**Six-axis robot arm for machine loading, 8 kg**

**Who and why**
- Integrators build loading, assembly and polishing cells for small metalworking firms.
- They choose from data sheets, bolt the arm into an existing cell and service it on site.

**Work**
- Payload 8 kg, its centre up to 80 mm ahead of the flange and 60 mm off its axis
- Reach 818 mm from the base axis to the wrist centre
- Repeatability ±0.03 mm (ISO 9283)
- Speeds from base to flange: at least 400, 350, 450, 500, 500 and 900°/s
- Travel: base ±150°, forearm roll ±170°, wrist bend ±120°
- Two shifts of short cycles at full load

**Limits**
- Arm at most 45 kg, so that two people can place it
- Base with its sockets within 260 × 220 mm
- IP67: coolant, chips and grinding dust
- Safety to ISO 10218-1
- Position memory survives power cuts and routine service

**Must fit**
- Floor: four M10 bolts on a 160 mm square
- Tool: ISO 9409-1-31.5-4-M5
- Separate controller: six 200 V servo outputs and 24 V brake outputs, through one plug
- Twelve 1 A signal wires and two 6 mm air lines (5 bar) from base to forearm

**Business**
- 400 arms a year
- Works cost at most €8,000 without controller; tooling at most €60,000 in all
- We have turning, milling, grinding, sheet-metal and assembly shops. Regional suppliers cover forging, moulding, all kinds of casting, extrusion, gears, heat treatment, coating and electronics.

## Design

**What 8 kg at full stretch asks**

I split the reach into a 40 mm forward offset at the shoulder, a 345 mm lower arm, a 40 mm rise at the elbow and 431 mm of forearm. Stretched out, that is 40 + 345 + √(431² + 40²) = 818 mm. The flange face lies 80 mm beyond the wrist centre.

The payload weighs 78.5 N. Its centre can lie √(160² + 60²) = 171 mm from the wrist centre, so the wrist bend J5 must hold 78.5 × 0.171 = 13.4 N m. The wrist's own weight makes that about 14. The forearm roll J4 sees the same 14 when the wrist is bent square. The flange axis J6 sees 78.5 × 0.06 = 4.7 N m.

At the elbow J3 the payload gives 78.5 × 0.604 = 47 N m, and I estimate 18 more from forearm and wrist. At the shoulder J2 it gives 78.5 × 0.949 = 74.5 N m. About 20 kg of arm, centred some 0.35 m out, adds 69, so J2 must hold about 144 N m. The base axis J1 carries no weight, only acceleration.

**A way through for the cables**

IP67 and twelve tool wires settle the layout more than strength does. A harness outside the arm is cheap and easy to change, but it snags, and coolant gets at it. I keep it inside: up through a hollow J1, out of the left end of the shoulder, up the lower arm under a cover, into the elbow and through a hollow J4. Tool wires and air end on the forearm, so no wire or hose crosses J5.

This gives the lower arm two cheeks. A single cheek would be lighter, but the drive fills its end of the joint and leaves no closed way for the harness. The right cheek is driven. The left one runs on 70 × 90 mm ball bearings round hollow spigots with 60 mm bores, wide enough for a 19 mm bundle.

**Six drives in little room**

Repeatability calls for reducers without play, so all six are strain-wave units with crossed-roller bearings. Planetary gears would cost less, but their play grows with the reach.

*J1.* A motor on the axis would block the cables, so it hangs beside them in the base. An 80 mm motor frame does not fit: from the edge of the cable tube's 25 mm bore it would reach 12.5 + 80 = 92.5 mm, and the inner wall stands at 90.5 at its widest. A 60 mm, 400 W motor fits at 43 mm from the axis. Pulleys of 52 and 34 mm, about the least that suit the reducer's 45 mm shaft at this ratio, would touch at that distance, so 34- and 52-tooth gears drive the 50:1 unit. The output is 1.27 × 76.5 × 0.8 = 78 N m rated and 230 peak. I estimate 12 kg m² for the stretched arm, so 230 / 12 = 19 rad/s² gives 400°/s in under 0.4 s.

*J2.* A housed reducer like J1's is 142 mm across, while the shoulder drum is 122. I have a gear set of the same size built into a 112 mm housing. The length is just as tight, with 97 mm between the reducer and the far wall. Even a housed 400 W motor is 112 long, so the 750 W motor is built in. With brake and encoder it takes 84 mm. It gives 2.39 × 80 × 0.8 = 153 N m against the 144 needed. Building it in costs more than a housed motor, but it keeps the shoulder slim.

*J3.* In the elbow, its motor would add to J2's load. It lies in the lower arm instead, 180 mm from the joint, and drives by belt. It gives 1.27 × 75 × 0.8 = 76 N m, of which I rate 72 against 65.

*J4.* A 150 W motor sits over a hollow unit and drives it by belt. It gives 0.48 × 65.6 × 0.8 = 25 N m before the drag of the seals, so I rate the joint at 18 against 14.

*J5 and J6.* A motor at the flange would lengthen the hand by up to 88 mm, and every joint behind it would pay for that. Both motors therefore lie across the forearm, with a belt in each prong of its fork. J6's drive passes through the J5 axis and turns the corner on mitre gears. J5's motor gives 0.32 × 70 × 0.8 = 17.9 N m, but its reducer is rated for about 17, and that sets the limit against 14. J6 gives 0.48 × 38.5 × 0.6 = 11, rated 10, against 4.7.

The joints must carry this too. J2's peak of 395 N m passes through eight M8 on a 57 mm circle. At a friction of 0.15 that asks 395 / (0.0285 × 0.15 × 8) = 11.5 kN of each, well within a 12.9 screw. The heads then press 11,500 / 69 = 167 MPa on the arm, about the yield strength of sand-cast A356-T6. Hardened 16 mm washers must spread that to 11,500 / 137 = 84 MPa, and the seats are to be tested. With the arm upright, its acceleration also pushes back with about 490 N at shoulder height. The floor sees 395 + 490 × 0.385 = 584 N m, or 584 / (2 × 0.16) = 1.8 kN on each of two M10.

**What 400 a year allows**

Reducers and motors already weigh 17 kg, so the structure is aluminium. The base cut from solid would start as a 200 mm cube of 22 kg and leave mostly as chips. Die-casting tools for thirteen housings and covers would far exceed the tooling budget. I choose A356 sand castings, with walls of mostly 3.5 to 8 mm, 1.1° of draft, and milled faces and bores only where something fits.

Round pieces such as bearing carriers, neck and pulleys are turned from 6061. Shafts and J1's gears and stops are 42CrMo4. Panels and the plates of the belt motors are laser-cut, and one plate serves all three wrist motors. J1 and J3 share a motor, as do J4 and J6.

**Keeping water out and position in**

Lip seals close the turning joints; at J1 and J6 they are part of the bought reducers. The long covers lie on 1.5 mm closed-cell foam, and a land at each screw stops the squeeze at 1.0 mm, because thin covers would bow over solid rubber. Stiffer covers get 1 mm nitrile.

The encoders count turns from a battery board behind the socket plate. It has two cells, each able to carry all six encoders, so one can be changed with the power off.

J1 to J3 have padded hard stops, sized for each drive's peak torque. The wrist axes rely on the controller's limits.

**Putting it together**

The J1 reducer is bolted under the turret, and both are lowered onto the base. The J1 motor comes up from below on its plate. The J2 drive slides into the drum as one unit, then come the right cheek and the elbow with J3's reducer and J4's drive in it. The left cheek closes the arm. Its bearings go in last and are bonded where they find the reducers' axes, so two castings need not agree to hundredths. Neck, forearm and wrist follow, then harness and covers. Slotted plates tension the belts, and a cover behind the turret gives a hand the J2 plugs.

**Against the brief**

- Payload: met for holding at J4 to J6, not shown at J2 and J3. Their 153 and 72 N m pass 144 and 65 only narrowly, on weights I estimated; these are to be worked out from the model before release. The screw seats in the lower arm are to be tested at J2's peak.
- Reach: met, 818 mm.
- Repeatability: to be tested. The J1 gears have 0.10 mm of play, which is 0.10 / 26 / 50 × 818 = 0.06 mm at the wrist when the motion reverses, and nearly double if fits and runout widen the centres by 0.13 mm. The ISO test approaches from one side; a path that reverses will show it, and if it must keep to ±0.03 mm, J1 needs a sprung split gear.
- Speeds: met by the drive ratings, 455, 385, 520, 550, 550 and 1,000°/s. J2 is the close one: 350°/s turns its reducer at 4,667 rpm, and about 4,800 is the usual limit in grease for that size. Its last 25°/s, above 360, are to be tested.
- Travel: met, ±170°, ±190° and ±135°. At the end of J4's travel one air hose bends tighter than I like, and the cables at J1 and J2 flex slightly below the usual radius. The harness is a service part, but these bends must still be widened and flex-tested.
- Two-shift duty: to be tested for motor heat; the life of reducers and belts is to be worked out.
- Mass: met, about 39 kg.
- Base: met, 227 × 198 mm over the main socket and the reference edges.
- IP67: to be tested.
- ISO 10218-1: missed in the hard stops; the rest is to be assessed with the controller. The hard stops alone do not take a crash at full speed; the controller must brake first, and if it fails, the arm could hurt someone. Before release, the buffers of J1 to J3 and the parts that carry them must be sized anew to stop the full load at full speed unaided, at J1 about ½ × 12 × 7.94² = 378 J, and then be crash-tested. Even spread over the 20° (0.35 rad) of travel that J1 can spare at each end, that takes 378 / 0.35 = 1,080 N m, and room for such a buffer between base and turret is still to be found.
- Position memory: provided by the two cells, to be tested. Changing the harness cuts them off; the buyer must say whether that is routine service.
- Floor, controller plug and tool lines: met, with four 12 mm holes on a 160 mm square, 24 motor and 12 brake contacts in one socket, twelve 1 A wires and two 6 mm hoses. The air lines narrow to a 2.5 mm bore at their M5 outlets; whether enough air passes is to be asked.
- Flange: missed in the centre bore, which is 12 mm. The standard's 20 would cut into the heads of the screws that hold the flange. Threads, dowel hole and 40 mm spigot fit, but only 2 mm of the spigot stands free. Before release, J6's output needs a wider bolt circle that keeps the heads clear of a 20 mm bore; whether they then fit between the M5 threads is to be worked out with the gear maker.
- Cost and tooling: not costed; suppliers' prices and our own shops' costs are to be summed against €8,000 and €60,000. Sand castings, shared motors and the common motor plate serve them.

The model doesn't have the changes named above yet: it still has the undersized buffers of J1 to J3 and the parts that carry them, J6's narrow bolt circle with the 12 mm bore, the bare screw heads at J2's output and the harness's tight bends.

design.py (build123d, millimetres) builds the pieces and their assembly, and ends with product, the parts list, where each made piece names the folder of its shop programs. Its other words: bodies: what moves as one, the first standing still; joins: how the copies of a body hold; joints: a tree, each at 0 in the pose drawn; after: joints that move first; couples: gears, screws, belts and cables; cables: drawn only; order: each copy with the way it comes from, and how far; show: about six seconds of the product at work; stands: false if it is held, hung or bolted down; mounted: what a wall, door or bench holds; carries: the load of its use; yearly: how many are made in a year; spec: the ratings, loads, sizes and flows of such a product; drives: what moves each axis; tools: tool points with their payload; harnesses: wires and cables with their ends, holds and runs, cut to length. Part 1 of 4:

FILE: design.py
"""Six-axis industrial robot arm: 8 kg payload, 818 mm reach. It faces -x; its left side is -y."""

import math
from collections import defaultdict
from functools import cache
from typing import NamedTuple

from build123d import *


class Holes(NamedTuple):
    """Like holes. Each place lies where the head bears or the thread starts, with its z out of the metal."""
    at: list
    d: float
    depth: float
    kind: str = "drill"  # drill, ream or tap
    blind: bool = False
    head: tuple = ()  # diameter and height of a counterbore above the place
    sink: float = 0  # diameter of a countersink


class Seat(NamedTuple):
    """A stepped bore that goes down from a face: (diameter, depth) from the mouth inward."""
    at: Location
    steps: tuple
    lead: float = 0.5


class Round(NamedTuple):
    """A turned shape that begins at z = start: (diameter, z where it ends) outside and inside."""
    start: float
    outside: tuple
    inside: tuple = ()
    lead: float = 0.4
    groove: tuple = ()  # root diameter, from z, to z


class Cup(NamedTuple):
    """A strain-wave unit with a cup flexspline: input face at z = 0, output face at z = length."""
    d: float
    flange: float
    nose_d: float
    length: float
    pilot: tuple  # diameter, depth
    ring: tuple  # bolt circle, count, screw, tapped depth (0: through holes)
    out_d: float
    out: tuple  # bolt circle, count, screw, tapped depth
    cup: tuple  # diameter, z of its floor
    race: tuple  # diameter, from z, to z
    shaft_d: float
    hub: tuple  # from z, to z
    cam: tuple
    proud: float  # how far the output stands beyond the housing, as a pilot
    dish: tuple = ()  # diameter and z of the wave generator's hollow, in which the shaft seal lies


class Keyseat(NamedTuple):
    """A keyseat on +x that runs out at the shaft's end; the key starts at its root."""
    d: float
    root: float
    end: float


class Stop(NamedTuple):
    """A bolt in the right cheek, and the two padded lugs on a drum that it meets."""
    bolt: tuple  # x, z from the joint's axis
    swing: tuple  # degrees that the lower arm turns against the drum, at the controller's limits
    pad: tuple  # along the radius, along the axis, thick
    y: float  # of the pads' middle


class Hollow(NamedTuple):
    """A hollow-shaft strain-wave unit: flexspline face at z = 0, circular spline face at z = length."""
    d: float
    flange: float
    pilot_d: float
    ring: tuple  # bolt circle, count, screw
    out_d: float
    length: float
    out_pilot: tuple  # diameter, height
    out: tuple  # bolt circle, count, screw, tapped depth
    cup_d: float
    shaft_d: float
    bore: float
    shaft: tuple  # from z, to z
    end: tuple = ()  # bolt circle, count, screw and tapped depth in the shaft's end
    keyseats: tuple = ()
    pins: tuple = ()  # degrees round the bolt circle at which the flange has pin holes


class Servo(NamedTuple):
    """A housed servo motor: flange face at z = 0, shaft toward +z."""
    frame: float
    corner_d: float
    flange: float
    ends: tuple  # depths at which stator, brake and encoder end
    encoder_d: float
    pilot: tuple  # diameter, height
    ring: tuple  # bolt circle, count, screw
    shaft_d: float
    shaft: float
    key_z: float
    plug: str
    sockets: Location  # between the mouths of its power and encoder sockets

    @property
    def keyseat(self):
        return Keyseat(self.shaft_d, self.key_z, self.shaft)


class Pulley(NamedTuple):
    pitch: float
    teeth: int
    bore: float

    @property
    def d(self):
        return self.pitch * self.teeth / math.pi - 2 * HTD[self.pitch]["cord"]

    @property
    def mouth(self):
        """How far out a groove's flanks start to open at 45 degrees."""
        form = HTD[self.pitch]
        return math.sqrt(self.d ** 2 - form["groove"] ** 2) / 2 - form["tip"]


def facing(way, x=0.0, y=0.0, z=0.0):
    """A place whose z points along an axis of the link."""
    z_dir = tuple((1 if way[0] == "+" else -1) * (axis == way[1]) for axis in "xyz")
    return Plane((x, y, z), x_dir=(0, 0, 1) if way[1] == "x" else (1, 0, 0), z_dir=z_dir).location


def up(z):
    return Pos(0, 0, z)


def down(z):
    return Pos(0, 0, z) * Rot(180, 0, 0)


def circle(at, d, count, first=0.0):
    """Places evenly spaced on a bolt circle."""
    return [at * Rot(0, 0, first + k * 360 / count) * Pos(d / 2, 0, 0) for k in range(count)]


def spots(at, points):
    return [at * Pos(u, v, 0) for u, v in points]


def side_spots(way, y, points):
    return [facing(way, x, y, z) for x, z in points]


def corners(u, v, centre=(0, 0)):
    return [(centre[0] + a * u, centre[1] + b * v) for a in (-1, 1) for b in (-1, 1)]


def span(belt, first, second):
    """The centre distance at which a belt of this length is taut on two pulleys."""
    straight = belt - first.pitch * (first.teeth + second.teeth) / 2
    step = first.pitch * (first.teeth - second.teeth) / math.pi
    return (straight + math.sqrt(straight ** 2 - 2 * step ** 2)) / 4


# ---------------------------------------------------------------- axes and pose
J2_X, J2_Z, ARM, OFFSET, FORE, HAND = 40, 385, 345, 40, 431, 80
LEAN, RISE, DROP = 29.5, 11, 45  # lower arm back from upright, forearm above level, wrist below the forearm
J1_RANGE, J2_RANGE, J3_RANGE = (-170, 170), (-145, 65), (-70, 190)  # from the lower arm upright and the forearm level
OVERRUN = 1  # degrees past the controller's limits at which the stop pads touch
HERE = Location()
AT_ARM = Pos(-J2_X, 0, J2_Z) * Rot(0, LEAN, 0)
AT_ELBOW = AT_ARM * up(ARM) * Rot(0, RISE - LEAN, 0)
AT_FORE = AT_ELBOW * up(OFFSET)
AT_WRIST = AT_FORE * Pos(-FORE, 0, 0) * Rot(0, -DROP, 0)

# ---------------------------------------------------------------- standards
PITCH = {3: 0.5, 4: 0.7, 5: 0.8, 6: 1, 8: 1.25, 10: 1.5}  # ISO 261 coarse
TAP_DRILL = {3: 2.5, 4: 3.3, 5: 4.2, 6: 5, 8: 6.8, 10: 8.5}
CLEAR = {3: 3.4, 4: 4.5, 5: 5.5, 6: 6.6, 8: 9}  # ISO 273 medium
CAP_HEAD = {3: (5.5, 2.5), 4: (7, 3), 5: (8.5, 4), 6: (10, 5), 8: (13, 6), 10: (16, 8)}  # ISO 4762, class 12.9: diameter, key
BUTTON_HEAD = {3: (5.7, 1.65, 2), 4: (7.6, 2.2, 2.5), 5: (9.5, 2.75, 3)}  # ISO 7380: diameter, height, key
LOW_HEAD = {8: (13, 5, 6), 10: (16, 6.5, 8)}  # DIN 6912: diameter, height, key
# Parallel keys, DIN 6885 B. The 8 mm shafts take the 3 mm key of small servo motors, and the thin hollow shaft of J4 a shallow one.
KEY = {8: (3, 6, 1.8, 1.4), 12: (4, 8, 2.5, 1.8), 14: (5, 12, 3, 2.3), 26: (2, 6, 1.2, 1)}  # by shaft: size, length, depth in shaft and in hub
SUNK_HEAD = {5: (11.2, 3)}  # ISO 10642: diameter, key
SPRING_PIN = (3.6, 6, 20)  # ISO 8752: bore, diameter, length
WASHER = {"DIN6798 M4": (4.3, 8, 0.5), "DIN7980 M4": (4.1, 7, 1.2), "ISO7089 M4": (4.3, 9, 0.8), "ISO7089 M5": (5.3, 10, 1), "ISO7093 M4": (4.3, 12, 1), "ISO7093 M5": (5.3, 15, 1.2)}
BEARING = {"688": (8, 16, 5), "6001": (12, 28, 8), "6002": (15, 32, 9), "6805": (25, 37, 7), "6814": (70, 90, 10), "6901": (12, 24, 6)}
HTD = {3: dict(cord=0.38, groove=2, tip=0.2, depth=1.3, flange=1, width=8, belt=6, back=1.2, set_screw=3, set_length=3),
       5: dict(cord=0.57, groove=3, tip=0.4, depth=2.2, flange=1.5, width=12, belt=9, back=1.7, set_screw=4, set_length=5)}  # 3M and 5M belts
DRILL_POINT = 118
FLAT = 0.5  # depth of the flat that drives a hub with a D bore
SLIP, GRIP, JOURNAL = 0.04, 0.01, 0.008  # what a pilot and a hub seat are under, and a bearing journal over, the nominal size
BOND = 0.02  # play of a bearing ring or hub that sits in retaining compound
GASKET, GASKET_GAP = 1, 0.8  # sheet, and what the screws squeeze it to
GASKET_LAND, GASKET_SET = 3.2, 0.4
FOAM, COVER_GAP, COVER_LAND = 1.5, 1, 6.5  # closed-cell nitrile foam under the long covers; high and across, the land at each screw that sets its squeeze to a third
CORD, LIP, SEAL_GRIP = 1.5, 0.15, 0.1  # O-rings; how far a seal's lip is drawn into its shaft, and its rubber rim into its seat
DRAFT = 1.1
SLOPE = math.tan(math.radians(DRAFT))

# ---------------------------------------------------------------- bought drive units
# The gear sets have catalogue sizes; the gear maker builds them, with a crossed roller bearing, into housings at most 2 wider than their circular splines.
#   set, across x long          rated / average limit / repeated peak, N m
#   J2  32-80 long cup, 110 x 42    153 / 217 / 395
#   J3  25-80 long cup, 85 x 34     82 / 113 / 178    in oil, for its 6900 rpm
#   J5  20-50 flat cup, 70 x 14     17 / 24 / 39
#   J6  17-50 flat cup, 60 x 12.5   11 / 18 / 23      in oil, for its 8300 rpm
J1_UNIT = Hollow(142, 26, 122, (132, 12, 5), 112, 54, (80, 4), (100, 12, 5, 10), 80, 45, 36, (-3, 74), end=(40.5, 6, 3, 7), pins=(140, 190))
J1_CLOCK = 15  # degrees from the rear to the first screw of its flange
J2_UNIT = Cup(112, 33, 95, 57, (90, 4.5), (104, 20, 4, 0), 72, (57, 8, 8, 13), (80, 43), (89, 38, 51), 12, (5, 20), (6, 18), 4.5)
J3_UNIT = Cup(87, 20, 86, 46, (68, 4.5), (78, 8, 4, 10), 56, (42, 8, 6, 10), (62, 35), (72, 30, 40), 12, (4, 17), (5, 15), 4.5, (32, 9))
J4_UNIT = Hollow(82, 20, 60, (75, 12, 3), 66, 36, (40, 2), (56, 8, 4, 9), 48, 26, 22, (-21, 36), keyseats=(Keyseat(26, -15, -21),))
J5_UNIT = Cup(70, 7, 62, 21, (50, 2.5), (57, 6, 3, 6), 34, (27, 10, 4, 9), (51, 13), (56, 13, 17.2), 8, (3, 10), (3, 10), 3, (23, 7.3))
J6_UNIT = Cup(60, 4.5, 56 - SLIP, 27.5, (46, 1), (51, 6, 3, 0), 31, (22, 8, 3, 7), (43, 13.5), (46, 13.5, 22), 8, (-1, 7.2), (1.2, 7.2), 3)
SERVO_400 = Servo(60, 78, 7, (62, 92, 112), 38, (50, 3), (70, 4, 5), 14, 25, 9, "Mini-Fit 2x3", facing("-z", 25.5, 0, -104) * Rot(0, 0, 90))
SERVO_100 = Servo(40, 53, 5, (42, 62, 78), 36, (30, 2.5), (46, 2, 4), 8, 12, 6, "Micro-Fit 2x3", facing("-z", 0, -24.5, -32))
SERVO_150 = SERVO_100._replace(ends=(52, 72, 88))
SERVOS = {100: SERVO_100, 150: SERVO_150, 400: SERVO_400}
ENCODER_PLUG, SOCKET_PITCH = "JST GH 7", 15
MOUTH = {"Mini-Fit 2x3": (14.1, 9.9, 10), "Micro-Fit 2x3": (10.2, 7.2, 7), ENCODER_PLUG: (10.3, 4.5, 3.2)}  # wide, high, deep
SOCKETS = {"Mini-Fit 2x3": (32, 12, 12), "Micro-Fit 2x3": (29, 9, 10)}  # the block on a motor, by its power plug
PULLEYS = {"5M 32": Pulley(5, 32, 14), "5M 30": Pulley(5, 30, 12), "3M 36": Pulley(3, 36, 26), **{f"3M {teeth}": Pulley(3, teeth, 8) for teeth in (20, 26, 28, 30, 42)}}
PULLEY_RIM, BELT_PLAY = 1.2, 0.2
MOTOR_PULLEY = 4 + 2 * BELT_PLAY  # from the flange of a wrist motor
BELTS = {"J3": (515, "5M 32", "5M 30"), "J4": (162, "3M 28", "3M 36"), "J5": (327, "3M 30", "3M 42"), "J6": (384, "3M 26", "3M 20")}  # length, motor pulley, driven pulley
SPAN = {joint: span(length, PULLEYS[a], PULLEYS[b]) for joint, (length, a, b) in BELTS.items()}
MITRE_MODULE, MITRE_TEETH, MITRE_FACE, MITRE_HUB, MITRE_BACK = 1, 20, 4, 16, 21
MITRE_TAP = Holes([facing("+x", MITRE_HUB / 2, 0, 16)], 3, 5, "tap")
SEALS = {"J2": (95, 108, 7), "J3": (87, 97, 5), "J4": (82, 92, 5), "J5": (62, 68, 3), "Cheek": (75, 85, 4), "Trunnion": (25, 37, 5), "Rotor": (15, 23, 3),
         "J3 input": (16, 25, 3), "J5 input": (10, 17, 3), "Cross shaft": (10, 14, 3)}

# ---------------------------------------------------------------- base
FOOT, FOOT_HIGH, FOOT_EDGE = (194, 196, 18), 16, 2
BASE_LOW, BASE_WAIST, BASE_HIGH = (192, 194, 48), (183, 185, 60), (164, 164, 80)  # length, width, corner radius
BAND_Z, WAIST_Z, COLLAR_Z = 22, 90, 186
COLUMN_R, DECK_Z, BASE_WALL = 83, 198, 6.5
SCALLOP, SCALLOP_R = (56, 61), 20
DATUM, DATUM_Z, DATUM_PADS = 100, 15, ((56, 8), (80, 8))  # reference edges, at the front and on the right
RECESS_Z, RECESS, RECESS_R, ARCHES = 10, ((109, 190), (188, 126)), 20, (80, 96)
HATCH, HATCH_Z = 164, 25
HOUSING_HALF, HOUSING_Z, HOUSING_R = 64, (13, 188), 45
BASE_LUG = (95, 12, 190)  # reach, width, underside
LEDGE_Z, CHAMBER_D, CHAMBER = 160, 128, 28  # gear chamber
BOTTOM_PLATE, PLATE_PLAY = 2, 0.5
PANEL, PANEL_TILT, PANEL_CORNER = (124, 174, 4), 4.5, 10
AT_PANEL = Pos(99, 0, 14) * Rot(0, -PANEL_TILT, 0) * Plane.YZ.location
PANEL_OPENING, PANEL_WINDOW, WINDOW_V = (94, 112, 6), (76, 97, 4), 71
SOCKET_PLATE, SOCKET_PLATE_V = (100, 118, 3), 71
MAIN_SOCKET, MAIN_FLANGE, MAIN_V, MAIN_CUTOUT, MAIN_BACK = (70, 48, 22), (74, 67, 4), 55, (58, 40), 12
INLETS, USER_U, INLET_V = (-27, -2), 25, 105
INLET_THREAD, USER_THREAD, INLET_BACK, USER_BACK, FITTING = 14, 16, 15, 7, 14
PIPE = (13.157, 1.337, 7)  # ISO 7 Rc1/4: diameter, pitch, length
BASE_PILOT = Seat(up(DECK_Z), ((J1_UNIT.out_pilot[0], DECK_Z - LEDGE_Z - CHAMBER),))
BASE_CHAMBER = Seat(down(LEDGE_Z - 4), ((154, 4), (CHAMBER_D, 4 + CHAMBER)), 0)
CHAMBER_LEAD = (30, 1.2)  # degrees and length of the lead-in for the motor plate's O-ring
EARTH_AT, EARTH_BOSS = (73, 45, 29), (15, 15)  # the earth screw's bare face, on a boss beside the main socket: wide, high
EARTH_TAP = Holes([Pos(*EARTH_AT) * down(0)], 4, 8.5, "tap", True, head=(17, 2))
FLOOR_BOLTS = Holes(spots(down(0), corners(80, 80)), 12, FOOT_HIGH)
FLOOR_DOWELS = Holes(spots(down(0), [(-66, -92), (-66, 92)]), 6, FOOT_HIGH, "ream")
FLOOR_PIN = Holes(spots(down(0), [(60, 85)]), 12, 8, "ream", True)
FLOOR_JACK = Holes(spots(down(0), [(65, -90)]), 8, FOOT_HIGH, "tap")  # takes a screw that lifts the base off its pins
CLAMP_TAPS = Holes(spots(up(BOTTOM_PLATE), [(15, -28), (53, 27), (70, 38)]), 4, BOTTOM_PLATE, "tap")  # spare cable clamp fixings in the bottom plate, closed by screws
BOTTOM_POINTS = corners(35, 88) + corners(87, 40)
PANEL_POINTS = [(0, 166), (-55, 95), (55, 95), (-53, 9), (53, 9), (0, 8)]
SOCKET_PLATE_POINTS = corners(43, 52, (0, SOCKET_PLATE_V))
MAIN_POINTS = corners(33, 29)
SOCKET_PLATE_TAPS = Holes(spots(up(PANEL[2]), SOCKET_PLATE_POINTS), 4, PANEL[2], "tap")
MAIN_TAPS = Holes(spots(Pos(0, MAIN_V, SOCKET_PLATE[2]), MAIN_POINTS), 3, SOCKET_PLATE[2], "tap")
BOTTOM_TAPS = Holes(spots(down(RECESS_Z), BOTTOM_POINTS), 4, 7, "tap", True)
PANEL_TAPS = Holes(spots(AT_PANEL, PANEL_POINTS), 4, 7.5, "tap", True)
DECK_HOLES = Holes(circle(up(DECK_Z), *J1_UNIT.out[:2]), CLEAR[5], BASE_PILOT.steps[0][1])
LEDGE_RING = (140, 4, 45)
LEDGE_TAPS = Holes(circle(down(LEDGE_Z), *LEDGE_RING), 5, 10, "tap", True)
PORT_ANGLE = 26
GREASE_PORTS = Holes([Rot(0, 0, PORT_ANGLE) * facing("-x", -r, 0, z) for r, z in ((76, 184.5), (79, 169))], 6, 16, "tap", head=(12, 12))

# ---------------------------------------------------------------- J1 stop, behind the skirt: a dog under the turret's front meets a block at the deck's rear
# The stops of J1 to J3 take each drive's peak torque, or the stretched and loaded arm at quarter speed; from higher speeds the controller brakes ahead of them.
J1_PAD, J1_PAD_AT = (15, 14, 4), (65, 208)  # along the radius, high, thick; radius and z of its middle
STOP_FOOT, STOP_FOOT_X, STOP_FOOT_Z = (20, 42, 6), 67.5, (192, 200)  # let into the deck, which takes the blow off its screws
STOP_POINTS = [(69, -13), (69, 13)]
BLOCK_HOLES = Holes(spots(up(STOP_FOOT_Z[1]), STOP_POINTS), CLEAR[5], STOP_FOOT_Z[1] - STOP_FOOT_Z[0], sink=SUNK_HEAD[5][0])
BLOCK_TAPS = Holes(spots(up(STOP_FOOT_Z[0]), STOP_POINTS), 5, 13, "tap", True)
DOG_FOOT, DOG_THICK = (57, 80.5, 32), 10  # inner and outer radius, degrees to each side
DOG_TOOTH, DOG_RIB = 4.5, (74.2, 79.5, 9)  # a rib backs the tooth's outer edge, beyond the block: from x, to x, half width
DOG_Z = DECK_Z + J1_UNIT.length - J1_UNIT.flange
DOG_HOLES = Holes(circle(down(DOG_Z - 5), *J1_UNIT.ring[:2], J1_CLOCK)[5:7], CLEAR[5], 5, head=(9.5, DOG_THICK - 5))
DOG_PINS = Holes([circle(down(DOG_Z - DOG_THICK), J1_UNIT.ring[0], 1, J1_CLOCK + angle)[0] for angle in J1_UNIT.pins], SPRING_PIN[1], DOG_THICK)  # they take the blow off its screws

# ---------------------------------------------------------------- J1 drive
MODULE, PINION_TEETH, GEAR_TEETH, BACKLASH = 1, 34, 52, 0.05  # off each gear: the centres may close by 0.137, and fits and runout add up to 0.13 at worst
J1_MOTOR_X = -MODULE * (PINION_TEETH + GEAR_TEETH) / 2
TURRET_Z = DECK_Z + J1_UNIT.length
J1_PLATE = Round(-8, ((152, 0), (CHAMBER_D - SLIP / 2, 4)), ((31.6, -5.5), (30, 4)), groove=(CHAMBER_D - 2.4, 1, 3))
AT_J1_MOTOR = Pos(J1_MOTOR_X, 0, J1_PLATE.start) * Rot(0, 0, 90)
J1_MOTOR_SEAT = Seat(AT_J1_MOTOR * down(0), ((SERVO_400.pilot[0], 3.5), (38, 12)))
J1_MOTOR_TAPS = Holes(circle(AT_J1_MOTOR * down(0), *SERVO_400.ring[:2], 45), 5, 12, "tap")
J1_PLATE_HOLES = Holes(circle(down(J1_PLATE.start), *LEDGE_RING), CLEAR[5], -J1_PLATE.start)
J1_TUBE = Round(-7.8, ((31, 4), (32, 108)), ((25, 108),), 0.8, (30.06, -5.5, 4))  # its barb snaps behind a step in the plate
GEAR_Z = 168
J1_GEAR = Round(0, ((MODULE * (GEAR_TEETH + 2), 10), (49, 13)), ((34, 10), (J1_UNIT.shaft_d, 13)))
J1_PINION = Round(-11, ((29, -1), (MODULE * (PINION_TEETH + 2), 11)), ((SERVO_400.shaft_d + BOND, 11),))
GEAR_HOLES = Holes(circle(down(0), *J1_UNIT.end[:2]), CLEAR[3], J1_GEAR.inside[0][1])
PINION_TAP = Holes([facing("+x", J1_PINION.outside[0][0] / 2, 0, -5)], 4, 8, "tap")
BRACKET_X, BRACKET_SHEET, BRACKET_BEND = 14, 3, 3
BRACKET_Y, BRACKET_FOOT, BRACKET_LEG = (-36, 36), 25, 80
BRACKET_TAB, BRACKET_HEAD = (10, 90), (18, 4)
BRACKET_POINTS = [(17, -25), (17, 25)]
BRACKET_TAPS = Holes(spots(Pos(BRACKET_X, 0, 0) * down(J1_PLATE.start), BRACKET_POINTS), 4, 7, "tap", True)
BOARD, BOARD_R, BOARD_HOLE, BOARD_POINTS, STANDOFF = (66, 70, 1.6), 2, 3.2, corners(28, 30), 5
CELLS_V = (13, -5)  # two cells, square behind the socket plate: each keeps the encoders alive while the other is changed
HOLDER_HOLE, HOLDER_POINTS = 2.6, [(way * 23.2, v - way * 6) for v in CELLS_V for way in (-1, 1)]  # Keystone 2460
AT_BOARD = facing("+x", BRACKET_SHEET, 0, -44)
BOARD_TAPS = Holes(spots(AT_BOARD, BOARD_POINTS), 3, BRACKET_SHEET, "tap")

# ---------------------------------------------------------------- turret
SKIRT_PLAY = 0.2
SKIRT, SKIRT_Z, SKIRT_GAP = 1.5, (200, 257), 1  # sheet; from, to; degrees between the halves
SKIRT_SCREW_Z, SKIRT_SCREW_ANGLE = (210, 240), 3.7
LEG_WIDE, LEG_INNER, LEG_Z = 26, 73, 203
DOME_Z, DOME_R, NECK_HALF, SHELF_Z, SHELF_R, TURRET_EDGE = 312, 120, 50, (308, 303), 10, 6
TURRET_WALL, TURRET_FLOOR, TURRET_HOLE = 6, 12, 44
DRUM_R, DRUM_HALF, DRUM_BLEND = 61, 69, 8
FRONT_LUG, FRONT_LUG_WIDE = [(-75, 257), (-97, 257), (-97, 271), (-94, 280), (-75, 281)], 26
FRONT_TIP = [(-90, 257.5), (-102, 257.5), (-102, 268), (-90, 268)]
REAR_LUG, REAR_LUG_WIDE = [(78, 257), (96, 257), (96, 268), (78, 268)], 12
SIDE_PLATE, SIDE_PLATE_Y, SIDE_PLATE_Z = (41, 55, 5), 87, 274
SIDE_POINTS, SIDE_BOSS = [(-12.5, 290), (12.5, 290)], 20
SIDE_CUP = (14, 22)  # closes each thread on the inside
SPIGOT = Round(0, ((70 - SLIP, 17),), ((60, 17),), 0.8)  # carries the seal sleeve and the support bearing at J2 and at J3
SEAL_SLEEVE = Round(0, ((SEALS["Cheek"][0] - GRIP, 7),), ((70, 7),))  # the hardened track of a cheek seal
SPIGOT_MOUTH = 3  # radius that the harness slides over
J2_Y, J2_LEDGE, DRUM_ROOM, DRUM_END = 34, (96, 16), 108, 6
AT_J2 = facing("+y", -J2_X, J2_Y, J2_Z)
J2_FLANGE = 7
J2_SEAT = Seat(facing("+y", -J2_X, DRUM_HALF, J2_Z), ((J2_UNIT.d, DRUM_HALF - J2_Y + J2_FLANGE),))
J2_TAPS = Holes(circle(AT_J2 * up(-J2_FLANGE), *J2_UNIT.ring[:2]), 4, 11, "tap", True)
TURRET_PILOT = Seat(down(TURRET_Z), ((J1_UNIT.pilot_d, 3.5),))
TURRET_TAPS = Holes(circle(down(TURRET_Z), *J1_UNIT.ring[:2], J1_CLOCK), 5, TURRET_FLOOR, "tap")
SIDE_TAPS = [Holes(side_spots(way, y, SIDE_POINTS), 8, 13, "tap", True) for way, y in (("+y", SIDE_PLATE_Y), ("-y", -SIDE_PLATE_Y))]
SKIRT_TAPS = Holes([Rot(0, 0, side + turn * SKIRT_SCREW_ANGLE) * facing("+x", COLUMN_R - SKIRT, 0, z) for side in (90, -90) for turn in (-1, 1) for z in SKIRT_SCREW_Z], 4, 9, "tap")
TIE_BAR, TIE_FINGER, TIE_KNOB, TIE_AT = 9, (7, 18), (10, 4), 11  # cast hooks that the harness is tied to
TURRET_HOOK = Pos(33, 8, 304) * Rot(30, 0, 0)
# The back of the dome comes off, for the plugs of J2 and the harness tie
DOOR, DOOR_WAY, DOOR_TILT, DOOR_HIGH, DOOR_FLAT, DOOR_BOSS = (72, 92, 35.5), 10, 22, 12.5, 8.5, (11, 14)
AT_DOOR = Pos(COLUMN_R - DOME_R, 0, DOME_Z) * Rot(0, -DOOR_TILT, 0) * Plane.YZ.offset(DOME_R - DOOR_HIGH).location
DOOR_POINTS = corners(24, 29)
DOOR_TAPS = Holes(spots(AT_DOOR, DOOR_POINTS), 4, 8, "tap", True)
DOOR_HOLES = Holes(spots(up(2.5), DOOR_POINTS), CLEAR[4], 2.5, head=(8.5, 6))
EARTH_RIB, EARTH_RIB_W = (50, 26, 5, (35, -5)), (-22, -30)  # on the right wall behind the cover, for the turret's earth wire and the strap of the J2 motor
TURRET_EARTHS = Holes(spots(AT_DOOR * up(EARTH_RIB_W[0] - 1), [(17, -11), (17, 1)]), 4, EARTH_RIB_W[0] - EARTH_RIB_W[1] - 1, "tap", head=(10, 1))

# ---------------------------------------------------------------- stops of J2 and J3
J2_STOP = Stop((-16, 69), J2_RANGE, (14, 12, 12), 63)
J3_STOP = Stop((-16, -61), (-J3_RANGE[1], -J3_RANGE[0]), (12, 9, 10), 65.5)
STOP_BOLT, STOP_FACE, STOP_SKEW = 10, 3, 10  # a steel face spreads the round head's blow over the pad, which leans in by so many degrees to follow the bolt's arc
STOP_LUG = [(0, -30), (0, 7.5), (8, 7.5), (22, -10), (22, -30)]  # from the pad's back onward, and outward from the bolt's circle
STOP_WEB = [(-41, 302), (-16, 302), (-19, 330), (-35, 330)]  # ties the forward lug of J2 to the turret's shelf

# ---------------------------------------------------------------- J2 built-in motor
CORE_D, CORE_Z, ROTOR_D, AIR_GAP = 80, (-43, -9), 54, 0.5  # the stator's core and the magnets
WINDING_D, WINDING = (58, 74), 4  # the ends of the winding: inside, outside; how far they stand beyond the core
WINDING_ROOM = (40, WINDING_D[1] + 2, 4)  # a ring sunk into the housing's front wall, round the bearing: inside, outside, deep
J2_FRONT = -8
J2_HOUSING = Round(-50, ((94, -J2_FLANGE), (J2_UNIT.d - 0.2, 0), (J2_UNIT.pilot[0] - SLIP, 4.4)),
                   ((CORE_D, CORE_Z[1]), (WINDING_ROOM[1], J2_FRONT), (32 + BOND, 1), (SEALS["Rotor"][1], 4.4)), groove=(J2_UNIT.pilot[0] - 2.4, 1, 3))
J2_SHIELD = Round(-58, ((94, -50), (CORE_D - SLIP, -47.5)), ((23, -55.8), (28 + BOND, -47.5)))
J2_SHAFT = Round(-82, ((8 - SLIP, -73), (12 + JOURNAL, -47.5), (15, -43), (24 - SLIP, -14), (27, -11), (18, J2_FRONT), (15 + JOURNAL, 5), (12 - GRIP, 19.8)), lead=0.3)
J2_STATOR = Round(CORE_Z[0] - WINDING, ((WINDING_D[1], CORE_Z[0]), (CORE_D - SLIP, CORE_Z[1]), (WINDING_D[1], CORE_Z[1] + WINDING)),
                  ((WINDING_D[0], CORE_Z[0]), (ROTOR_D + 2 * AIR_GAP, CORE_Z[1]), (WINDING_D[0], CORE_Z[1] + WINDING)))
J2_ROTOR = Round(CORE_Z[0], ((ROTOR_D, CORE_Z[1]),), ((24, -14), (44, CORE_Z[1])))  # its front is hollow, over the shaft's collar
J2_BRAKE = Round(-74, ((62, -58),), ((14, -67), (22, -64), (47, -60.6), (22, -58)))
J2_BRAKE_HUB, BRAKE_SQUARE = Round(-66.8, ((20, -58.8),), ((12 + SLIP, -58.8),)), 16
J2_BRAKE_DISC = Round(-63.8, ((45, -60.8),))
J2_ENCODER = Round(-84, ((30, -77), (47, -74)), ((0, -83), (27, -78), (13, -74)))
J2_CODE_DISC = Round(-81.5, ((25, -80.5), (12.9, -75)), ((8, -75),), 0.2)
SHIELD_RING, BRAKE_RING, ENCODER_RING = (87, 4, 45), (55, 3, 0), (41, 2, 90)
J2_HOUSING_HOLES = Holes(circle(up(0), *J2_UNIT.ring[:2]), CLEAR[4], J2_FLANGE)
SHIELD_EARTH = (SHIELD_RING[0], 1, -90)  # a fifth screw carries only the earth strap
J2_HOUSING_TAPS = Holes([at for ring in (SHIELD_RING, SHIELD_EARTH) for at in circle(down(J2_HOUSING.start), *ring)], 4, 9, "tap", True)
SHIELD_HOLES = Holes([at * up(J2_HOUSING.start - J2_SHIELD.start) for at in J2_HOUSING_TAPS.at], CLEAR[4], J2_HOUSING.start - J2_SHIELD.start)
CORE_TAP = Holes([facing("+x", J2_HOUSING.outside[0][0] / 2, 0, -29)], 4, 7.5, "tap")  # a set screw bears on the stator's core and earths it past the glue
SHIELD_TAPS = Holes(circle(down(J2_SHIELD.start), *BRAKE_RING), 3, 10.5, "tap")
J2_LEADS = (12, 34)  # degrees round the shield, radius
SHIELD_LEADS = Holes([Rot(0, 0, J2_LEADS[0]) * Pos(J2_LEADS[1], 0, 0) * down(J2_SHIELD.start)], 5.5, 10.5)
ENCODER_TAPS = Holes(circle(down(J2_BRAKE.start), *ENCODER_RING), 3, 6, "tap")
J2_SIGNAL = Rot(0, 0, 5) * facing("+x", 19, 0, -80.5) * Rot(0, 0, 90)
J2_PLUG, J2_SOCKET = Rot(0, 0, J2_LEADS[0]) * facing("+x", 43.2, 0, -64) * Rot(0, 0, 90), (17, 12, 12)  # it faces the turret's cover
J2_SHAFT_FLATS = ((-73, -58.5), (5, 19.8))

# ---------------------------------------------------------------- lower arm: J2 at the origin, J3 above it
ARM_LINE = ((0, 0, 64), (-268, 139, 360), (-131, 226, 223), (0, ARM, 53), (-131, 226, -117), (-164, 139, -150))  # circles that the outline runs round
WEB_LINE = ((0, 170, 29), (39, 125, 28), (54, 125, 28), (82, 171, 30), (53, 201, 30), (32, 201, 30))
CHEEK_IN, CHEEK_OUT, WEB_BLEND, CHEEK_EDGE = 71, 95, 20, 5
CHEEK_FLOOR, CHEEK_WALL, POCKET_R = 79, 6, 7
COVER_SET = 0.7  # the covers stand back from the white rim by this
ARM_CROWN = ((0, 0), (3.5, 7.4), (18, 14.4), (35, 18.1), (44, 19))  # inset, height
ARM_LINING = ((5.3, 0), (8.5, 5.5), (20, 10.9), (36, 14.2), (44, 15))
ARM_POINTS, ARM_BOSS, ARM_SEAT = [(53, 338), (-28, 299), (84, 161), (-6, 161), (-35, 47), (58, 0)], 13, 6
WEB_ROOM = ((14, 158, 20), (39, 124, 20), (54, 124, 20), (64, 146, 20), (64, 190, 20), (53, 201, 22), (32, 201, 22), (14, 186, 20))
WEB_POINTS, WEB_DOWELS, WEB_BOSS, WEB_FLANGE = [(29, 118), (63, 118), (24, 213), (58, 213)], [(46, 110), (41, 216)], 19, 12
J3_MOTOR_X = 39
J3_MOTOR_Z = ARM - math.sqrt(SPAN["J3"] ** 2 - J3_MOTOR_X ** 2)
MOTOR_WINDOW = (68, 70, 7)
J3_PLATE, J3_PLATE_POINTS, SLOT = (66, 102, 5), corners(24, 43), 3
J3_MOTOR_TAPS = Holes(circle(up(J3_PLATE[2]), *SERVO_400.ring[:2], 45), 5, J3_PLATE[2], "tap")
ARM_HUB, HUB_BOSS = 60, (100, 99)  # radius; diameter and y of the face under the output screws
J2_FACE, PILOT = J2_Y + J2_UNIT.length, 3.5  # the outputs of J2 and J3 go so deep into their links
HUB_SEAT = Seat(facing("-y", 0, CHEEK_IN, 0), ((113, 3), (SEALS["J2"][1], 10), (98, J2_FACE - PILOT - CHEEK_IN), (J2_UNIT.out_d, J2_FACE - CHEEK_IN)))
HUB_HOLES = Holes(circle(facing("+y", 0, HUB_BOSS[1], 0), *J2_UNIT.out[:2]), CLEAR[8], HUB_BOSS[1] - J2_FACE)
AT_J3 = facing("-y", 0, CHEEK_IN, ARM)
J3_BORE = Seat(facing("+y", 0, CHEEK_FLOOR, ARM), ((J3_UNIT.pilot[0], CHEEK_FLOOR - CHEEK_IN),))
J3_HOLES = Holes(circle(J3_BORE.at, *J3_UNIT.ring[:2]), CLEAR[4], CHEEK_FLOOR - CHEEK_IN)
AT_J3_MOTOR = facing("+y", J3_MOTOR_X, CHEEK_FLOOR, J3_MOTOR_Z)
J3_PLATE_TAPS = Holes(spots(AT_J3_MOTOR, J3_PLATE_POINTS), 5, 8, "tap", True)
ARM_TAPS = {side: Holes(side_spots(way, side * CHEEK_OUT, ARM_POINTS), 4, 11, "tap", True) for side, way in ((1, "+y"), (-1, "-y"))}
ARM_COVER_HOLES = {side: Holes([at * up(COVER_GAP + ARM_SEAT) for at in taps.at], CLEAR[4], COVER_GAP + ARM_SEAT, head=(10, 9)) for side, taps in ARM_TAPS.items()}
WEB_TAPS = Holes(side_spots("-y", 0, WEB_POINTS), 6, 15, "tap", True)
WEB_HOLES = Holes(side_spots("+y", 0, WEB_POINTS), CLEAR[6], WEB_FLANGE)
WEB_PINS = Holes(side_spots("-y", 0, WEB_DOWELS), 5, 7, "ream", True)
CHEEK_PIN = WEB_PINS._replace(at=side_spots("+y", 0, WEB_DOWELS[:1]))
DOWEL_SLOT = 1  # the cheek's second dowel lies in a slot, so much longer than wide, that points at the first
STOP_BOSS = (20, 16)
STOP_TAPS = Holes([up(z) * facing("-y", stop.bolt[0], CHEEK_IN, stop.bolt[1]) for z, stop in ((0, J2_STOP), (ARM, J3_STOP))], STOP_BOLT, STOP_BOSS[1], "tap")
CHEEK_BOSS = (100, 86)  # diameter, y of its face
CHEEK_PLAY = 0.12  # each support bearing finds the reducer's axis in its seat, and the retaining compound sets it there
CHEEK_SEATS = [Seat(facing("-y", 0, -CHEEK_BOSS[1], z), ((90 + CHEEK_PLAY, 10), (SEALS["Cheek"][1], 15))) for z in (0, ARM)]
BRIDGE, BRIDGE_FINGER, BRIDGE_HEAD, BRIDGE_HOLES, BRIDGE_Y = (62, 12, 2), (8, 18), (14, 5), 50, 84
BRIDGE_X, BRIDGE_Z = 32, 86
BRIDGE_POINTS = [(BRIDGE_X + way * BRIDGE_HOLES / 2, BRIDGE_Z) for way in (-1, 1)]
BRIDGE_TAPS = Holes(side_spots("-y", -BRIDGE_Y, BRIDGE_POINTS), 4, 7, "tap", True)

# ---------------------------------------------------------------- elbow: J3 at the origin, J4 above it
ELBOW_R, NECK_D, NOSE_X, ELBOW_WALL, NOSE_BLEND, ELBOW_BLEND = 53, 100, -70, 5, 20, 4
HOOD = ((-64, 0, -6, 86, 46, 2), (-46, 0, -19, 97.5, 56.5, 2.7), (-29, 0, -32, 100.8, 60.5, 3.3),
        (15, 4, -48, 101.8, 63, 3.8), (69, 12, -54, 103, 62, 4))  # x, forward tilt, bottom, top, half width, fullness
HOOD_TAPER = 0.1
AT_CAP = Pos(HOOD[-1][0], 0, 0) * Rot(0, -HOOD[-1][1], 0) * Plane.YZ.location
CAP = ((0, -54, 103, 62, 4), (10, -52, 96, 61.3, 4), (20, -48, 84, 60, 4), (29, -40, 67, 57, 4), (35, -28, 50, 50, 4), (38, -12, 33, 37, 3.5))  # height, bottom, top, half width, fullness
CAP_LINING = ((0, -49, 97, 57, 4), (9, -47, 91, 56.5, 4), (18, -44, 80, 55.5, 4), (26, -37, 64, 53, 4), (31, -26, 48, 47, 4), (34, -12, 33, 36, 3.5))
CAP_POINTS, CAP_BOSS, CAP_SEAT, CAP_NOTCH = corners(51, 50, (0, 22)), 14, 8, 8.5
CAP_TAPS = Holes(spots(AT_CAP, CAP_POINTS), 4, 8.5, "tap", True)
CAP_HOLES = Holes(spots(up(CAP_SEAT), CAP_POINTS), CLEAR[4], CAP_SEAT)
LOAD_POINTS, LOAD_BOSS, LOAD_Z = corners(31, 40), 17, (74, 102)
LOAD_TAPS = Holes(spots(up(LOAD_Z[1]), LOAD_POINTS), 8, 15, "tap", True)
LOAD_RIB = 11
ELBOW_PLUG = Holes([Pos(LOAD_POINTS[-1][0], 0, LOAD_Z[1] - 3)], 4, 4, "tap", head=(18, 5))
J3_FACE, J3_WALL, J3_CUP = CHEEK_IN - J3_UNIT.length, 8, 100
J3_SEAT = Seat(facing("+y", 0, DRUM_HALF, 0), ((SEALS["J3"][1], 5), (90, DRUM_HALF - J3_FACE - PILOT), (J3_UNIT.out_d, DRUM_HALF - J3_FACE)))
J3_OUT_HOLES = Holes(circle(facing("+y", 0, J3_FACE, 0), *J3_UNIT.out[:2]), CLEAR[6], J3_WALL)
J4_X, J4_WALL, J4_BELT_X, J4_PLATE_X = -56, 10, -35, -34
AT_J4 = facing("-x", J4_X, 0, OFFSET)
J4_SEAT = Seat(facing("-x", NOSE_X, 0, OFFSET), ((84, J4_X - NOSE_X), (J4_UNIT.pilot_d, J4_X - NOSE_X + J4_WALL)))
J4_TAPS = Holes(circle(AT_J4, *J4_UNIT.ring[:2]), 3, 6, "tap", True)
MOTOR_PLATE, MOTOR_EARS = 4, [(15, -36), (15, 36)]  # the plate of each wrist motor
MOTOR_PLATE_LINE = [(-20.5, -22), (8, -22), (8, -41.5), (22.5, -41.5), (22.5, -22), (21, -14), (21, 14), (22.5, 22), (22.5, 41.5), (8, 41.5), (8, 22), (-20.5, 22)]
MOTOR_TAPS = Holes(circle(up(MOTOR_PLATE), *SERVO_100.ring[:2], 45), 4, MOTOR_PLATE, "tap")
AT_J4_MOTOR = facing("-x", J4_PLATE_X + MOTOR_PLATE, 0, OFFSET + SPAN["J4"]) * Rot(0, 0, 180)
J4_PLATE_TAPS = Holes(spots(AT_J4_MOTOR * down(MOTOR_PLATE), MOTOR_EARS), 4, 8, "tap", True)
ELBOW_HOOK = facing("+x", 30, 0, -22)
J4_BELT_ROOM = (44, 15)  # round the reducer's pulley
ZERO_MARK, ZERO_MARK_R = (14, 2.2, 1.05), 49  # a notch across the seam of J4, on top

# ---------------------------------------------------------------- neck, along J4 from the reducer's face
TUBE_D, NECK_BORE, NECK_PILOT, NECK_RING = 98, 68, 67.84, (78, 4, 45)
HUB_END, NECK_END = J4_X + 96, J4_X + 163
ROLL_HUB = Round(J4_X - NOSE_X + 0.6, ((NECK_D - 1, HUB_END), (NECK_PILOT, 44)), ((SEALS["J4"][1], 19.6), (84, 24), (67, J4_UNIT.length), (J4_UNIT.out_pilot[0], 38.5), (21, 44)), 0.6)
NECK = Round(HUB_END, ((TUBE_D, NECK_END),), ((NECK_BORE, NECK_END),), 0.7)
NECK_O_RING, NECK_GROOVE = 87, (2, 1.15)  # in the front faces of hub and neck
J4_TUBE = Round(-26, ((20.8, 37), (21.8, 44), (26, 47)), ((18.5, 47),), 0.3, (21.06, 38.5, 44))  # its barb snaps behind the hub
ROLL_HUB_HOLES = Holes(circle(up(44), *J4_UNIT.out[:2]), CLEAR[4], 8)
ROLL_HUB_TAPS = Holes(circle(up(HUB_END), *NECK_RING), 5, HUB_END - ROLL_HUB.inside[1][1], "tap")
NECK_HOLES = Holes(circle(up(NECK_END), *NECK_RING), 6, NECK_END - HUB_END)
AT_NECK_PIN = Pos(-NECK_RING[0] / 2, 0, 0)  # a dowel clocks each end of the neck
HUB_PIN, *NECK_PINS = (Holes([AT_NECK_PIN * at], 5, 7, "ream", True) for at in (up(HUB_END), down(HUB_END), up(NECK_END)))
HUB_PORT = Holes([facing("+x", 46.5, 4, 32)], 4, 14, "tap", head=(8.5, 4))

# ---------------------------------------------------------------- forearm: on J4, x from J3
FORE_LINE = ((-420, 116.4, -80), (-336, -151.5, 200), (-262, -91.5, 140), (-191, 15, 13))  # circles along its top edge
FORE_RIDGE = (*FORE_LINE[:2], (-262, -2951.5, 3000), (-191, 36.6, 13))  # the same in the middle, where it runs straight into the neck

FORE_FLANK = (*FORE_LINE[:2], (-262, -251.5, 300), (-191, 30, 13))  # and half way out
NOSE_R, FORE_CROWN, FORE_THROAT = 36.5, (1.6, 0.9), 18
FORE_X, STUB_X = J4_X - NECK_END, FORE_LINE[-1][0] + FORE_LINE[-1][2]
PRONG_IN, PRONG_FLOOR, FORE_HALF, FORE_WALL = 33, 38, 45, 4.5
CROTCH = [(-316, -57), (-368, -10), (-368, 10), (-316, 57)]
FORE_WINDOW = ((-339, -22, 8), (-228, -22, 8), (-205, -12, 8), (-205, 12, 8), (-228, 22, 8), (-339, 22, 8))
FORE_BORE, FORE_FLANGE, FORE_ROOM, FORE_SPIGOT, FORE_HOOK = 56, 9, 88, 3, facing("-x", -191, 0, -11)
FORE_COVER = ((0, 0), (2.4, 4.2), (11, 7.2), (21, 8.2), (26, 8.5))  # inset, height
FORE_LINING = ((3.8, 0), (6.3, 2.2), (13.5, 4), (22, 4.7), (26, 4.9))
PULLEY_ROOM, ENCODER_ROOM = (7, 51.4), 42  # milled into the covers over the pulleys (so much wider than their teeth, y) and over the end of the J6 motor
FORE_POINTS, FORE_BOSS, FORE_SEAT = [(-408, -30), (-408, 30), (-321, -41), (-321, 41), (-187, 0)], 11, 3.3
FORE_TAPS = {side: Holes(side_spots(way, side * FORE_HALF, FORE_POINTS), 4, 7, "tap", True) for side, way in ((1, "+y"), (-1, "-y"))}
FORE_COVER_HOLES = {side: Holes([at * up(COVER_GAP + FORE_SEAT) for at in taps.at], CLEAR[4], COVER_GAP + FORE_SEAT, head=(8.5, 6)) for side, taps in FORE_TAPS.items()}
FORE_HOLES = Holes(circle(facing("+x", FORE_X, 0, 0), *NECK_RING), CLEAR[5], FORE_FLANGE)
FORE_PIN = Holes([facing("+x", FORE_X) * AT_NECK_PIN], 5, FORE_FLANGE, "ream")
# A straight key reaches each neck screw through a plugged hole between the prongs
ACCESS_TAPS, ACCESS_BOSS = Holes(circle(facing("-x", -343), *NECK_RING), 8, 6, "tap", head=(10, 13)), (13, 22)
FORE_PORT = Holes([Pos(-183, 12, 46.5)], 4, 6, "tap", head=(8.5, 5))
FORE_DENT, FORE_DENT_Z = (21, 9, 4.4, (-234, 20)), 47.6
FORE_DENT_TAPS = Holes(spots(Pos(*FORE_DENT[3], FORE_DENT_Z), [(-6, 0), (6, 0)]), 4, 9, "tap")  # spare cable clamp fixings, closed by screws
AT_J5_MOTOR = facing("+y", SPAN["J5"] - FORE, PRONG_FLOOR, 0)
AT_J6_MOTOR = facing("-y", SPAN["J6"] - FORE, -PRONG_FLOOR, 0)
FORE_PLATE_TAPS = {side: Holes(spots(at, MOTOR_EARS), 4, PRONG_FLOOR - PRONG_IN, "tap") for side, at in ((1, AT_J5_MOTOR), (-1, AT_J6_MOTOR))}
PRONG_BORES = {1: Seat(facing("+y", -FORE, PRONG_FLOOR, 0), ((J5_UNIT.pilot[0], 5),)), -1: Seat(facing("-y", -FORE, -PRONG_FLOOR, 0), ((40, 5),))}
J5_RING = (*J5_UNIT.ring[:2], 30)
PRONG_HOLES = {1: Holes(circle(PRONG_BORES[1].at, *J5_RING), CLEAR[3], 5), -1: Holes(circle(PRONG_BORES[-1].at, *J5_RING), 3, 5, "tap")}
AT_USER = Pos(-274, 0, 48.5)
USER_PLATE, USER_POINTS, USER_PAD = (40, 40, 2), corners(15, 15), 6
USER_BORE = Seat(AT_USER, ((25, USER_PAD),))
USER_TAPS = Holes(spots(AT_USER, USER_POINTS), 3, USER_PAD, "tap")
PAD_Y, PAD, PAD_X, PAD_PITCH = 55, (35, 14), (-201, -391), 20
LID, LID_X, LID_R, LID_WALL, LID_SEAT, LID_EDGE = (80, 44, 13), -258, 7, 2.5, 10, 1.5
LID_POINTS, LID_ROOM, LID_ROOM_X, LID_WINDOW = corners(33, 17), (64, 25, 3.5), 3, (58, 22, 6)
AT_LID = facing("-y", LID_X, -PAD_Y, 0)
OUTLET_V, OUTLET_Z = 6, 5.2
LID_HOLES = Holes(spots(up(LID_SEAT), LID_POINTS), CLEAR[4], LID_SEAT, head=(8, LID[2] - LID_SEAT))
LID_TAPS = Holes(spots(up(LID[2]), [(-22, -16.5), (-22, 16.5)]), 4, 7, "tap", True)
OUTLETS = Holes([facing("-x", -LID[0] / 2, way * OUTLET_V, OUTLET_Z) for way in (-1, 1)], 5, (LID[0] - LID_ROOM[0]) / 2 + LID_ROOM_X, "tap")
AT_ARCH = facing("-y", PAD_X[1], -PAD_Y, 0)
ARCH_WIDE, ARCH_PAD, ARCH_R = 19, (24, 56, 5), (8, 4.5)
ARCH_LINE, ARCH_GAP = [(-25, 0), (25, 0), (25, 15), (13, 34), (-13, 34), (-25, 15)], [(-12, -9), (12, -9), (12, 22), (8, 28), (-8, 28), (-12, 22)]
ARCH_POINTS = [(0, -19), (0, 19)]
ARCH_HOLES = Holes(spots(up(14), ARCH_POINTS), CLEAR[4], 14, head=(8.5, 20))
FITTING_TAPS = Holes(spots(AT_LID, LID_POINTS) + spots(AT_ARCH, ARCH_POINTS), 4, 7, "tap")
# The user's threads are blind and 8 deep. The J5 belt runs outside the two front bosses.
PAD_TAPS = {side: Holes(side_spots(way, side * PAD_Y, [(x, k * PAD_PITCH / 2) for x in places for k in (-1, 1)]), 4, 8, "tap", True)
            for side, way, places in ((1, "+y", PAD_X), (-1, "-y", PAD_X[:1]))}
PAD_BOSS = (8.5, 12.5)  # closes each of them inside the cover: diameter, depth under the pad

# ---------------------------------------------------------------- wrist: its centre at the origin, the flange toward -x
BARREL_R, BARREL_HALF, BLOCK_HALF, BLOCK_X, BLOCK_R = 37, 32, 32, 38, 7
AT_J5 = facing("-y", 0, PRONG_IN, 0)
AT_CROSS, AT_J6 = facing("-y"), facing("-x")
J5_FACE, J5_WALL, J6_X = PRONG_IN - J5_UNIT.length, 8, 43
WRIST_PILOT = 2.5  # the outputs of J5 and J6 go so deep into wrist and flange
J5_SEAT = Seat(facing("+y", 0, BARREL_HALF, 0),
               ((J5_UNIT.d + 0.6, 6.5), (SEALS["J5"][1], 10), (64, BARREL_HALF - J5_FACE - WRIST_PILOT), (J5_UNIT.out_d, BARREL_HALF - J5_FACE)), 0.3)
TRUNNION_SEAT = Seat(AT_CROSS * up(BARREL_HALF), ((37 + BOND, 12), (35, BARREL_HALF + J5_FACE - J5_WALL)), 0.3)
J6_SEAT = Seat(AT_J6 * up(BLOCK_X), ((24, 18),))
MITRE_ROOM = Seat(J6_SEAT.at * up(-J6_SEAT.steps[0][1]), ((22.4, 12), (19.4, 14)), 0)
J5_OUT_HOLES = Holes(circle(facing("-y", 0, J5_FACE - J5_WALL, 0), *J5_UNIT.out[:2], -108)[:7], CLEAR[4], J5_WALL)  # the mitre gear takes the place of the other three
CARRIER_POINTS = corners(26, 26)
WRIST_TAPS = Holes(spots(AT_J6 * up(BLOCK_X), CARRIER_POINTS), 3, 7, "tap", True)
WRIST_PORTS = Holes([Pos(-1, 0, 32), Pos(-13, 5, 31)], 4, 26, "tap", head=(9, 6))
WRIST_TOP_TAPS = Holes(spots(up(32.5), [(-32, -12), (-32, 12)]), 3, 5, "tap", True)
CARRIER_END = 46
J6_CARRIER = Round(MITRE_BACK, ((J6_SEAT.steps[0][0] - SLIP, BLOCK_X), (85, CARRIER_END)),
                   ((16 + BOND, 26), (14, 36), (16 + BOND, 41), (20, J6_X), (J6_UNIT.d, CARRIER_END)), 0.3)
CARRIER_HALF = 31.5
CARRIER_HOLES = Holes(spots(up(BLOCK_X + 4), CARRIER_POINTS), CLEAR[3], 4)
CARRIER_NOTCH = 8
CARRIER_TAPS = Holes(circle(up(J6_X), *J6_UNIT.ring[:2]), 3, J6_X - BLOCK_X, "tap")
FLANGE_RING = Round(CARRIER_END + 2, ((59, 51), (62, 71), (63, 78)), ((J6_UNIT.nose_d + SLIP, J6_X + J6_UNIT.length - J6_UNIT.proud), (41, 78)), 0.5)
RING_HOLES = Holes(circle(up(73.5), *J6_UNIT.ring[:2]), CLEAR[3], 6, head=(6, 4.5))
RING_FLAT, RING_FLAT_Z = 30, (51, 71)
RING_MARKS = Holes([Rot(0, 0, 45 + 90 * k) * facing("+x", 31.5, 0, 74.5) for k in range(4)], 3, 1.5, blind=True)
TOOL_FLANGE = Round(J6_X + J6_UNIT.length - WRIST_PILOT, ((40, HAND),), lead=0.3)
TOOL_BORE, TOOL_PILOT = Seat(up(HAND), ((12, 7),), 0.3), Seat(down(TOOL_FLANGE.start), ((J6_UNIT.out_d, WRIST_PILOT),), 0.3)
TOOL_TAPS = Holes(circle(up(HAND), 31.5, 4, 45), 5, HAND - TOOL_FLANGE.start, "tap")  # tapped through, outside the seal, for want of room under a blind 7
TOOL_DOWEL = Holes(circle(up(HAND), 31.5, 1, 180), 5, 7, "ream", True)
TOOL_HOLES = Holes(circle(up(HAND - 4), *J6_UNIT.out[:2], 22.5), CLEAR[3], 6, head=(6, 4))

# ---------------------------------------------------------------- zero marks
# Two dimples face each other across the seams of J2, J3 and J5 when the lower arm is upright and forearm and wrist are level. They find the motor's turn; its encoder gives the rest.
J3_MARK = Rot(0, -20, 0)
TURRET_ZERO, ARM_ZERO, ELBOW_ZERO, FORE_ZERO, WRIST_ZERO = (Holes([at * up(0.5) for at in places], 2, 1.2, blind=True) for places in (
    [facing("-x", -J2_X - DRUM_R, DRUM_HALF - 3, J2_Z)],
    [facing("-x", -ARM_LINE[0][2], CHEEK_IN + 3), up(ARM) * J3_MARK * facing("-x", -ELBOW_R, CHEEK_IN + 3)],
    [J3_MARK * facing("-x", -ELBOW_R, DRUM_HALF - 3)],
    [Pos(-FORE, -PRONG_IN - 3, NOSE_R)],
    [Pos(0, 3 - BARREL_HALF, BARREL_R)]))

# ---------------------------------------------------------------- input shafts and their carriers
J3_CARRIER = Round(-14, ((34, -12), (J3_UNIT.d, -8), (J3_UNIT.pilot[0] - SLIP, 4), (30, 8)),
                   ((24 + BOND, -8), (21, -2), (24 + BOND, 4.5), (SEALS["J3 input"][1], 8)), groove=(J3_UNIT.pilot[0] - 2.4, 1, 3))
J3_CARRIER_HOLES = Holes(circle(down(-12), *J3_UNIT.ring[:2]), CLEAR[4], 4)
J3_SHAFT = Round(-29, ((12 - GRIP, -17), (14.5, -14), (12 + JOURNAL, 16.8)), lead=0.3)
J3_SPACER = Round(-8, ((15.5, -2),), ((12.1, -2),), 0.2)  # leads the end screw's force from inner ring to inner ring
J3_SHAFT_FLATS, J3_SHAFT_KEY = ((4, 16.8),), Keyseat(12, -19.5, J3_SHAFT.start)
PRONG_FLANGE = 63.5
J5_CARRIER = Round(-8, ((22, -7), (PRONG_FLANGE, -5), (J5_UNIT.pilot[0] - SLIP, 2.3), (21, 6.7)),
                   ((16 + BOND, -3), (14, -2), (16 + BOND, 3.3), (SEALS["J5 input"][1], 6.7)), 0.3, (J5_UNIT.pilot[0] - 2.4, -3, -1))
J5_CARRIER_HOLES = Holes(circle(down(-7), *J5_RING), CLEAR[3], 2)
J5_SHAFT = Round(-17, ((8 - GRIP, -9), (10, -8), (8 + JOURNAL, 9.8)), lead=0.3)
J5_SPACER = (8.1, 10.5, 1)
J5_SHAFT_FLATS, J5_SHAFT_KEY = ((3, 9.8),), Keyseat(8, -11, J5_SHAFT.start)
TRUNNION = Round(20, ((25 - BOND, PRONG_IN), (40 - SLIP, PRONG_FLOOR), (PRONG_FLANGE, 40), (22, 41)),
                 ((16 + BOND, 26), (SEALS["Cross shaft"][1], 30.5), (12, 36), (16 + BOND, 41)), 0.3)
TRUNNION_HOLES = Holes(circle(up(40), *J5_RING), CLEAR[3], 2)
BEVEL_SHAFT = Round(8, ((8 - GRIP, MITRE_BACK), (8 + JOURNAL, 41), (10, 42), (8 - GRIP, 50)), lead=0.3)
MITRE_SLEEVE = Round(26, ((SEALS["Cross shaft"][0], 36),), ((8 + SLIP, 36),), 0.25)  # leads the press force from inner ring to inner ring; in the trunnion the seal runs on it
BEVEL_SHAFT_FLATS, MITRE_KEY, CROSS_KEY = ((42, 50),), Keyseat(8, 19, BEVEL_SHAFT.start), Keyseat(8, 44, BEVEL_SHAFT.outside[-1][1])
END_TAP = {8: (4, 6), 12: (5, 10)}  # screw and thread length in a shaft's end


# ================================================================ shared features
def across(y):
    """The plane at y, on which a sketch's x and y are the link's x and z."""
    return Plane.XZ.offset(-y)


def outline(circles, inset=0.0):
    """The face inside a line drawn anticlockwise round circles (x, y, radius); a negative radius is a hollow."""
    circles = [(Vector(x, y), r - inset) for x, y, r in circles]
    lines = []
    for (a, ra), (b, rb) in zip(circles, circles[1:] + circles[:1]):
        way = (b - a).normalized().rotate(Axis.Z, math.degrees(math.asin((ra - rb) / (b - a).length)))
        out = way.rotate(Axis.Z, -90)
        lines.append((a + out * ra, b + out * rb, way))
    with BuildSketch() as sketch:
        with BuildLine():
            for (start, end, way), following in zip(lines, lines[1:] + lines[:1]):
                Line(start, end)
                TangentArc(end, following[0], tangent=way)
        make_face()
    return sketch.sketch


def rounded(wide, high, radius, centre=(0, 0), inset=0.0):
    with BuildSketch() as sketch:
        with Locations(centre):
            RectangleRounded(wide - 2 * inset, high - 2 * inset, radius - inset)
    return sketch.sketch


def polygon(points, radius=0.0):
    with BuildSketch() as sketch:
        with BuildLine():
            Polyline(*points, close=True)
        make_face()
        if radius:
            fillet(sketch.vertices(), radius)
    return sketch.sketch


def discs(d, points=((0, 0),)):
    with BuildSketch() as sketch:
        with Locations(*points):
            Circle(d / 2)
    return sketch.sketch


def pocket(face, bosses, radius):
    """A face less the bosses that stand in it, with the corners that a cutter leaves."""
    with BuildSketch() as sketch:
        add(face)
        for boss in bosses:
            add(boss, mode=Mode.SUBTRACT)
        offset(amount=-radius)
        offset(amount=radius)
    return sketch.sketch
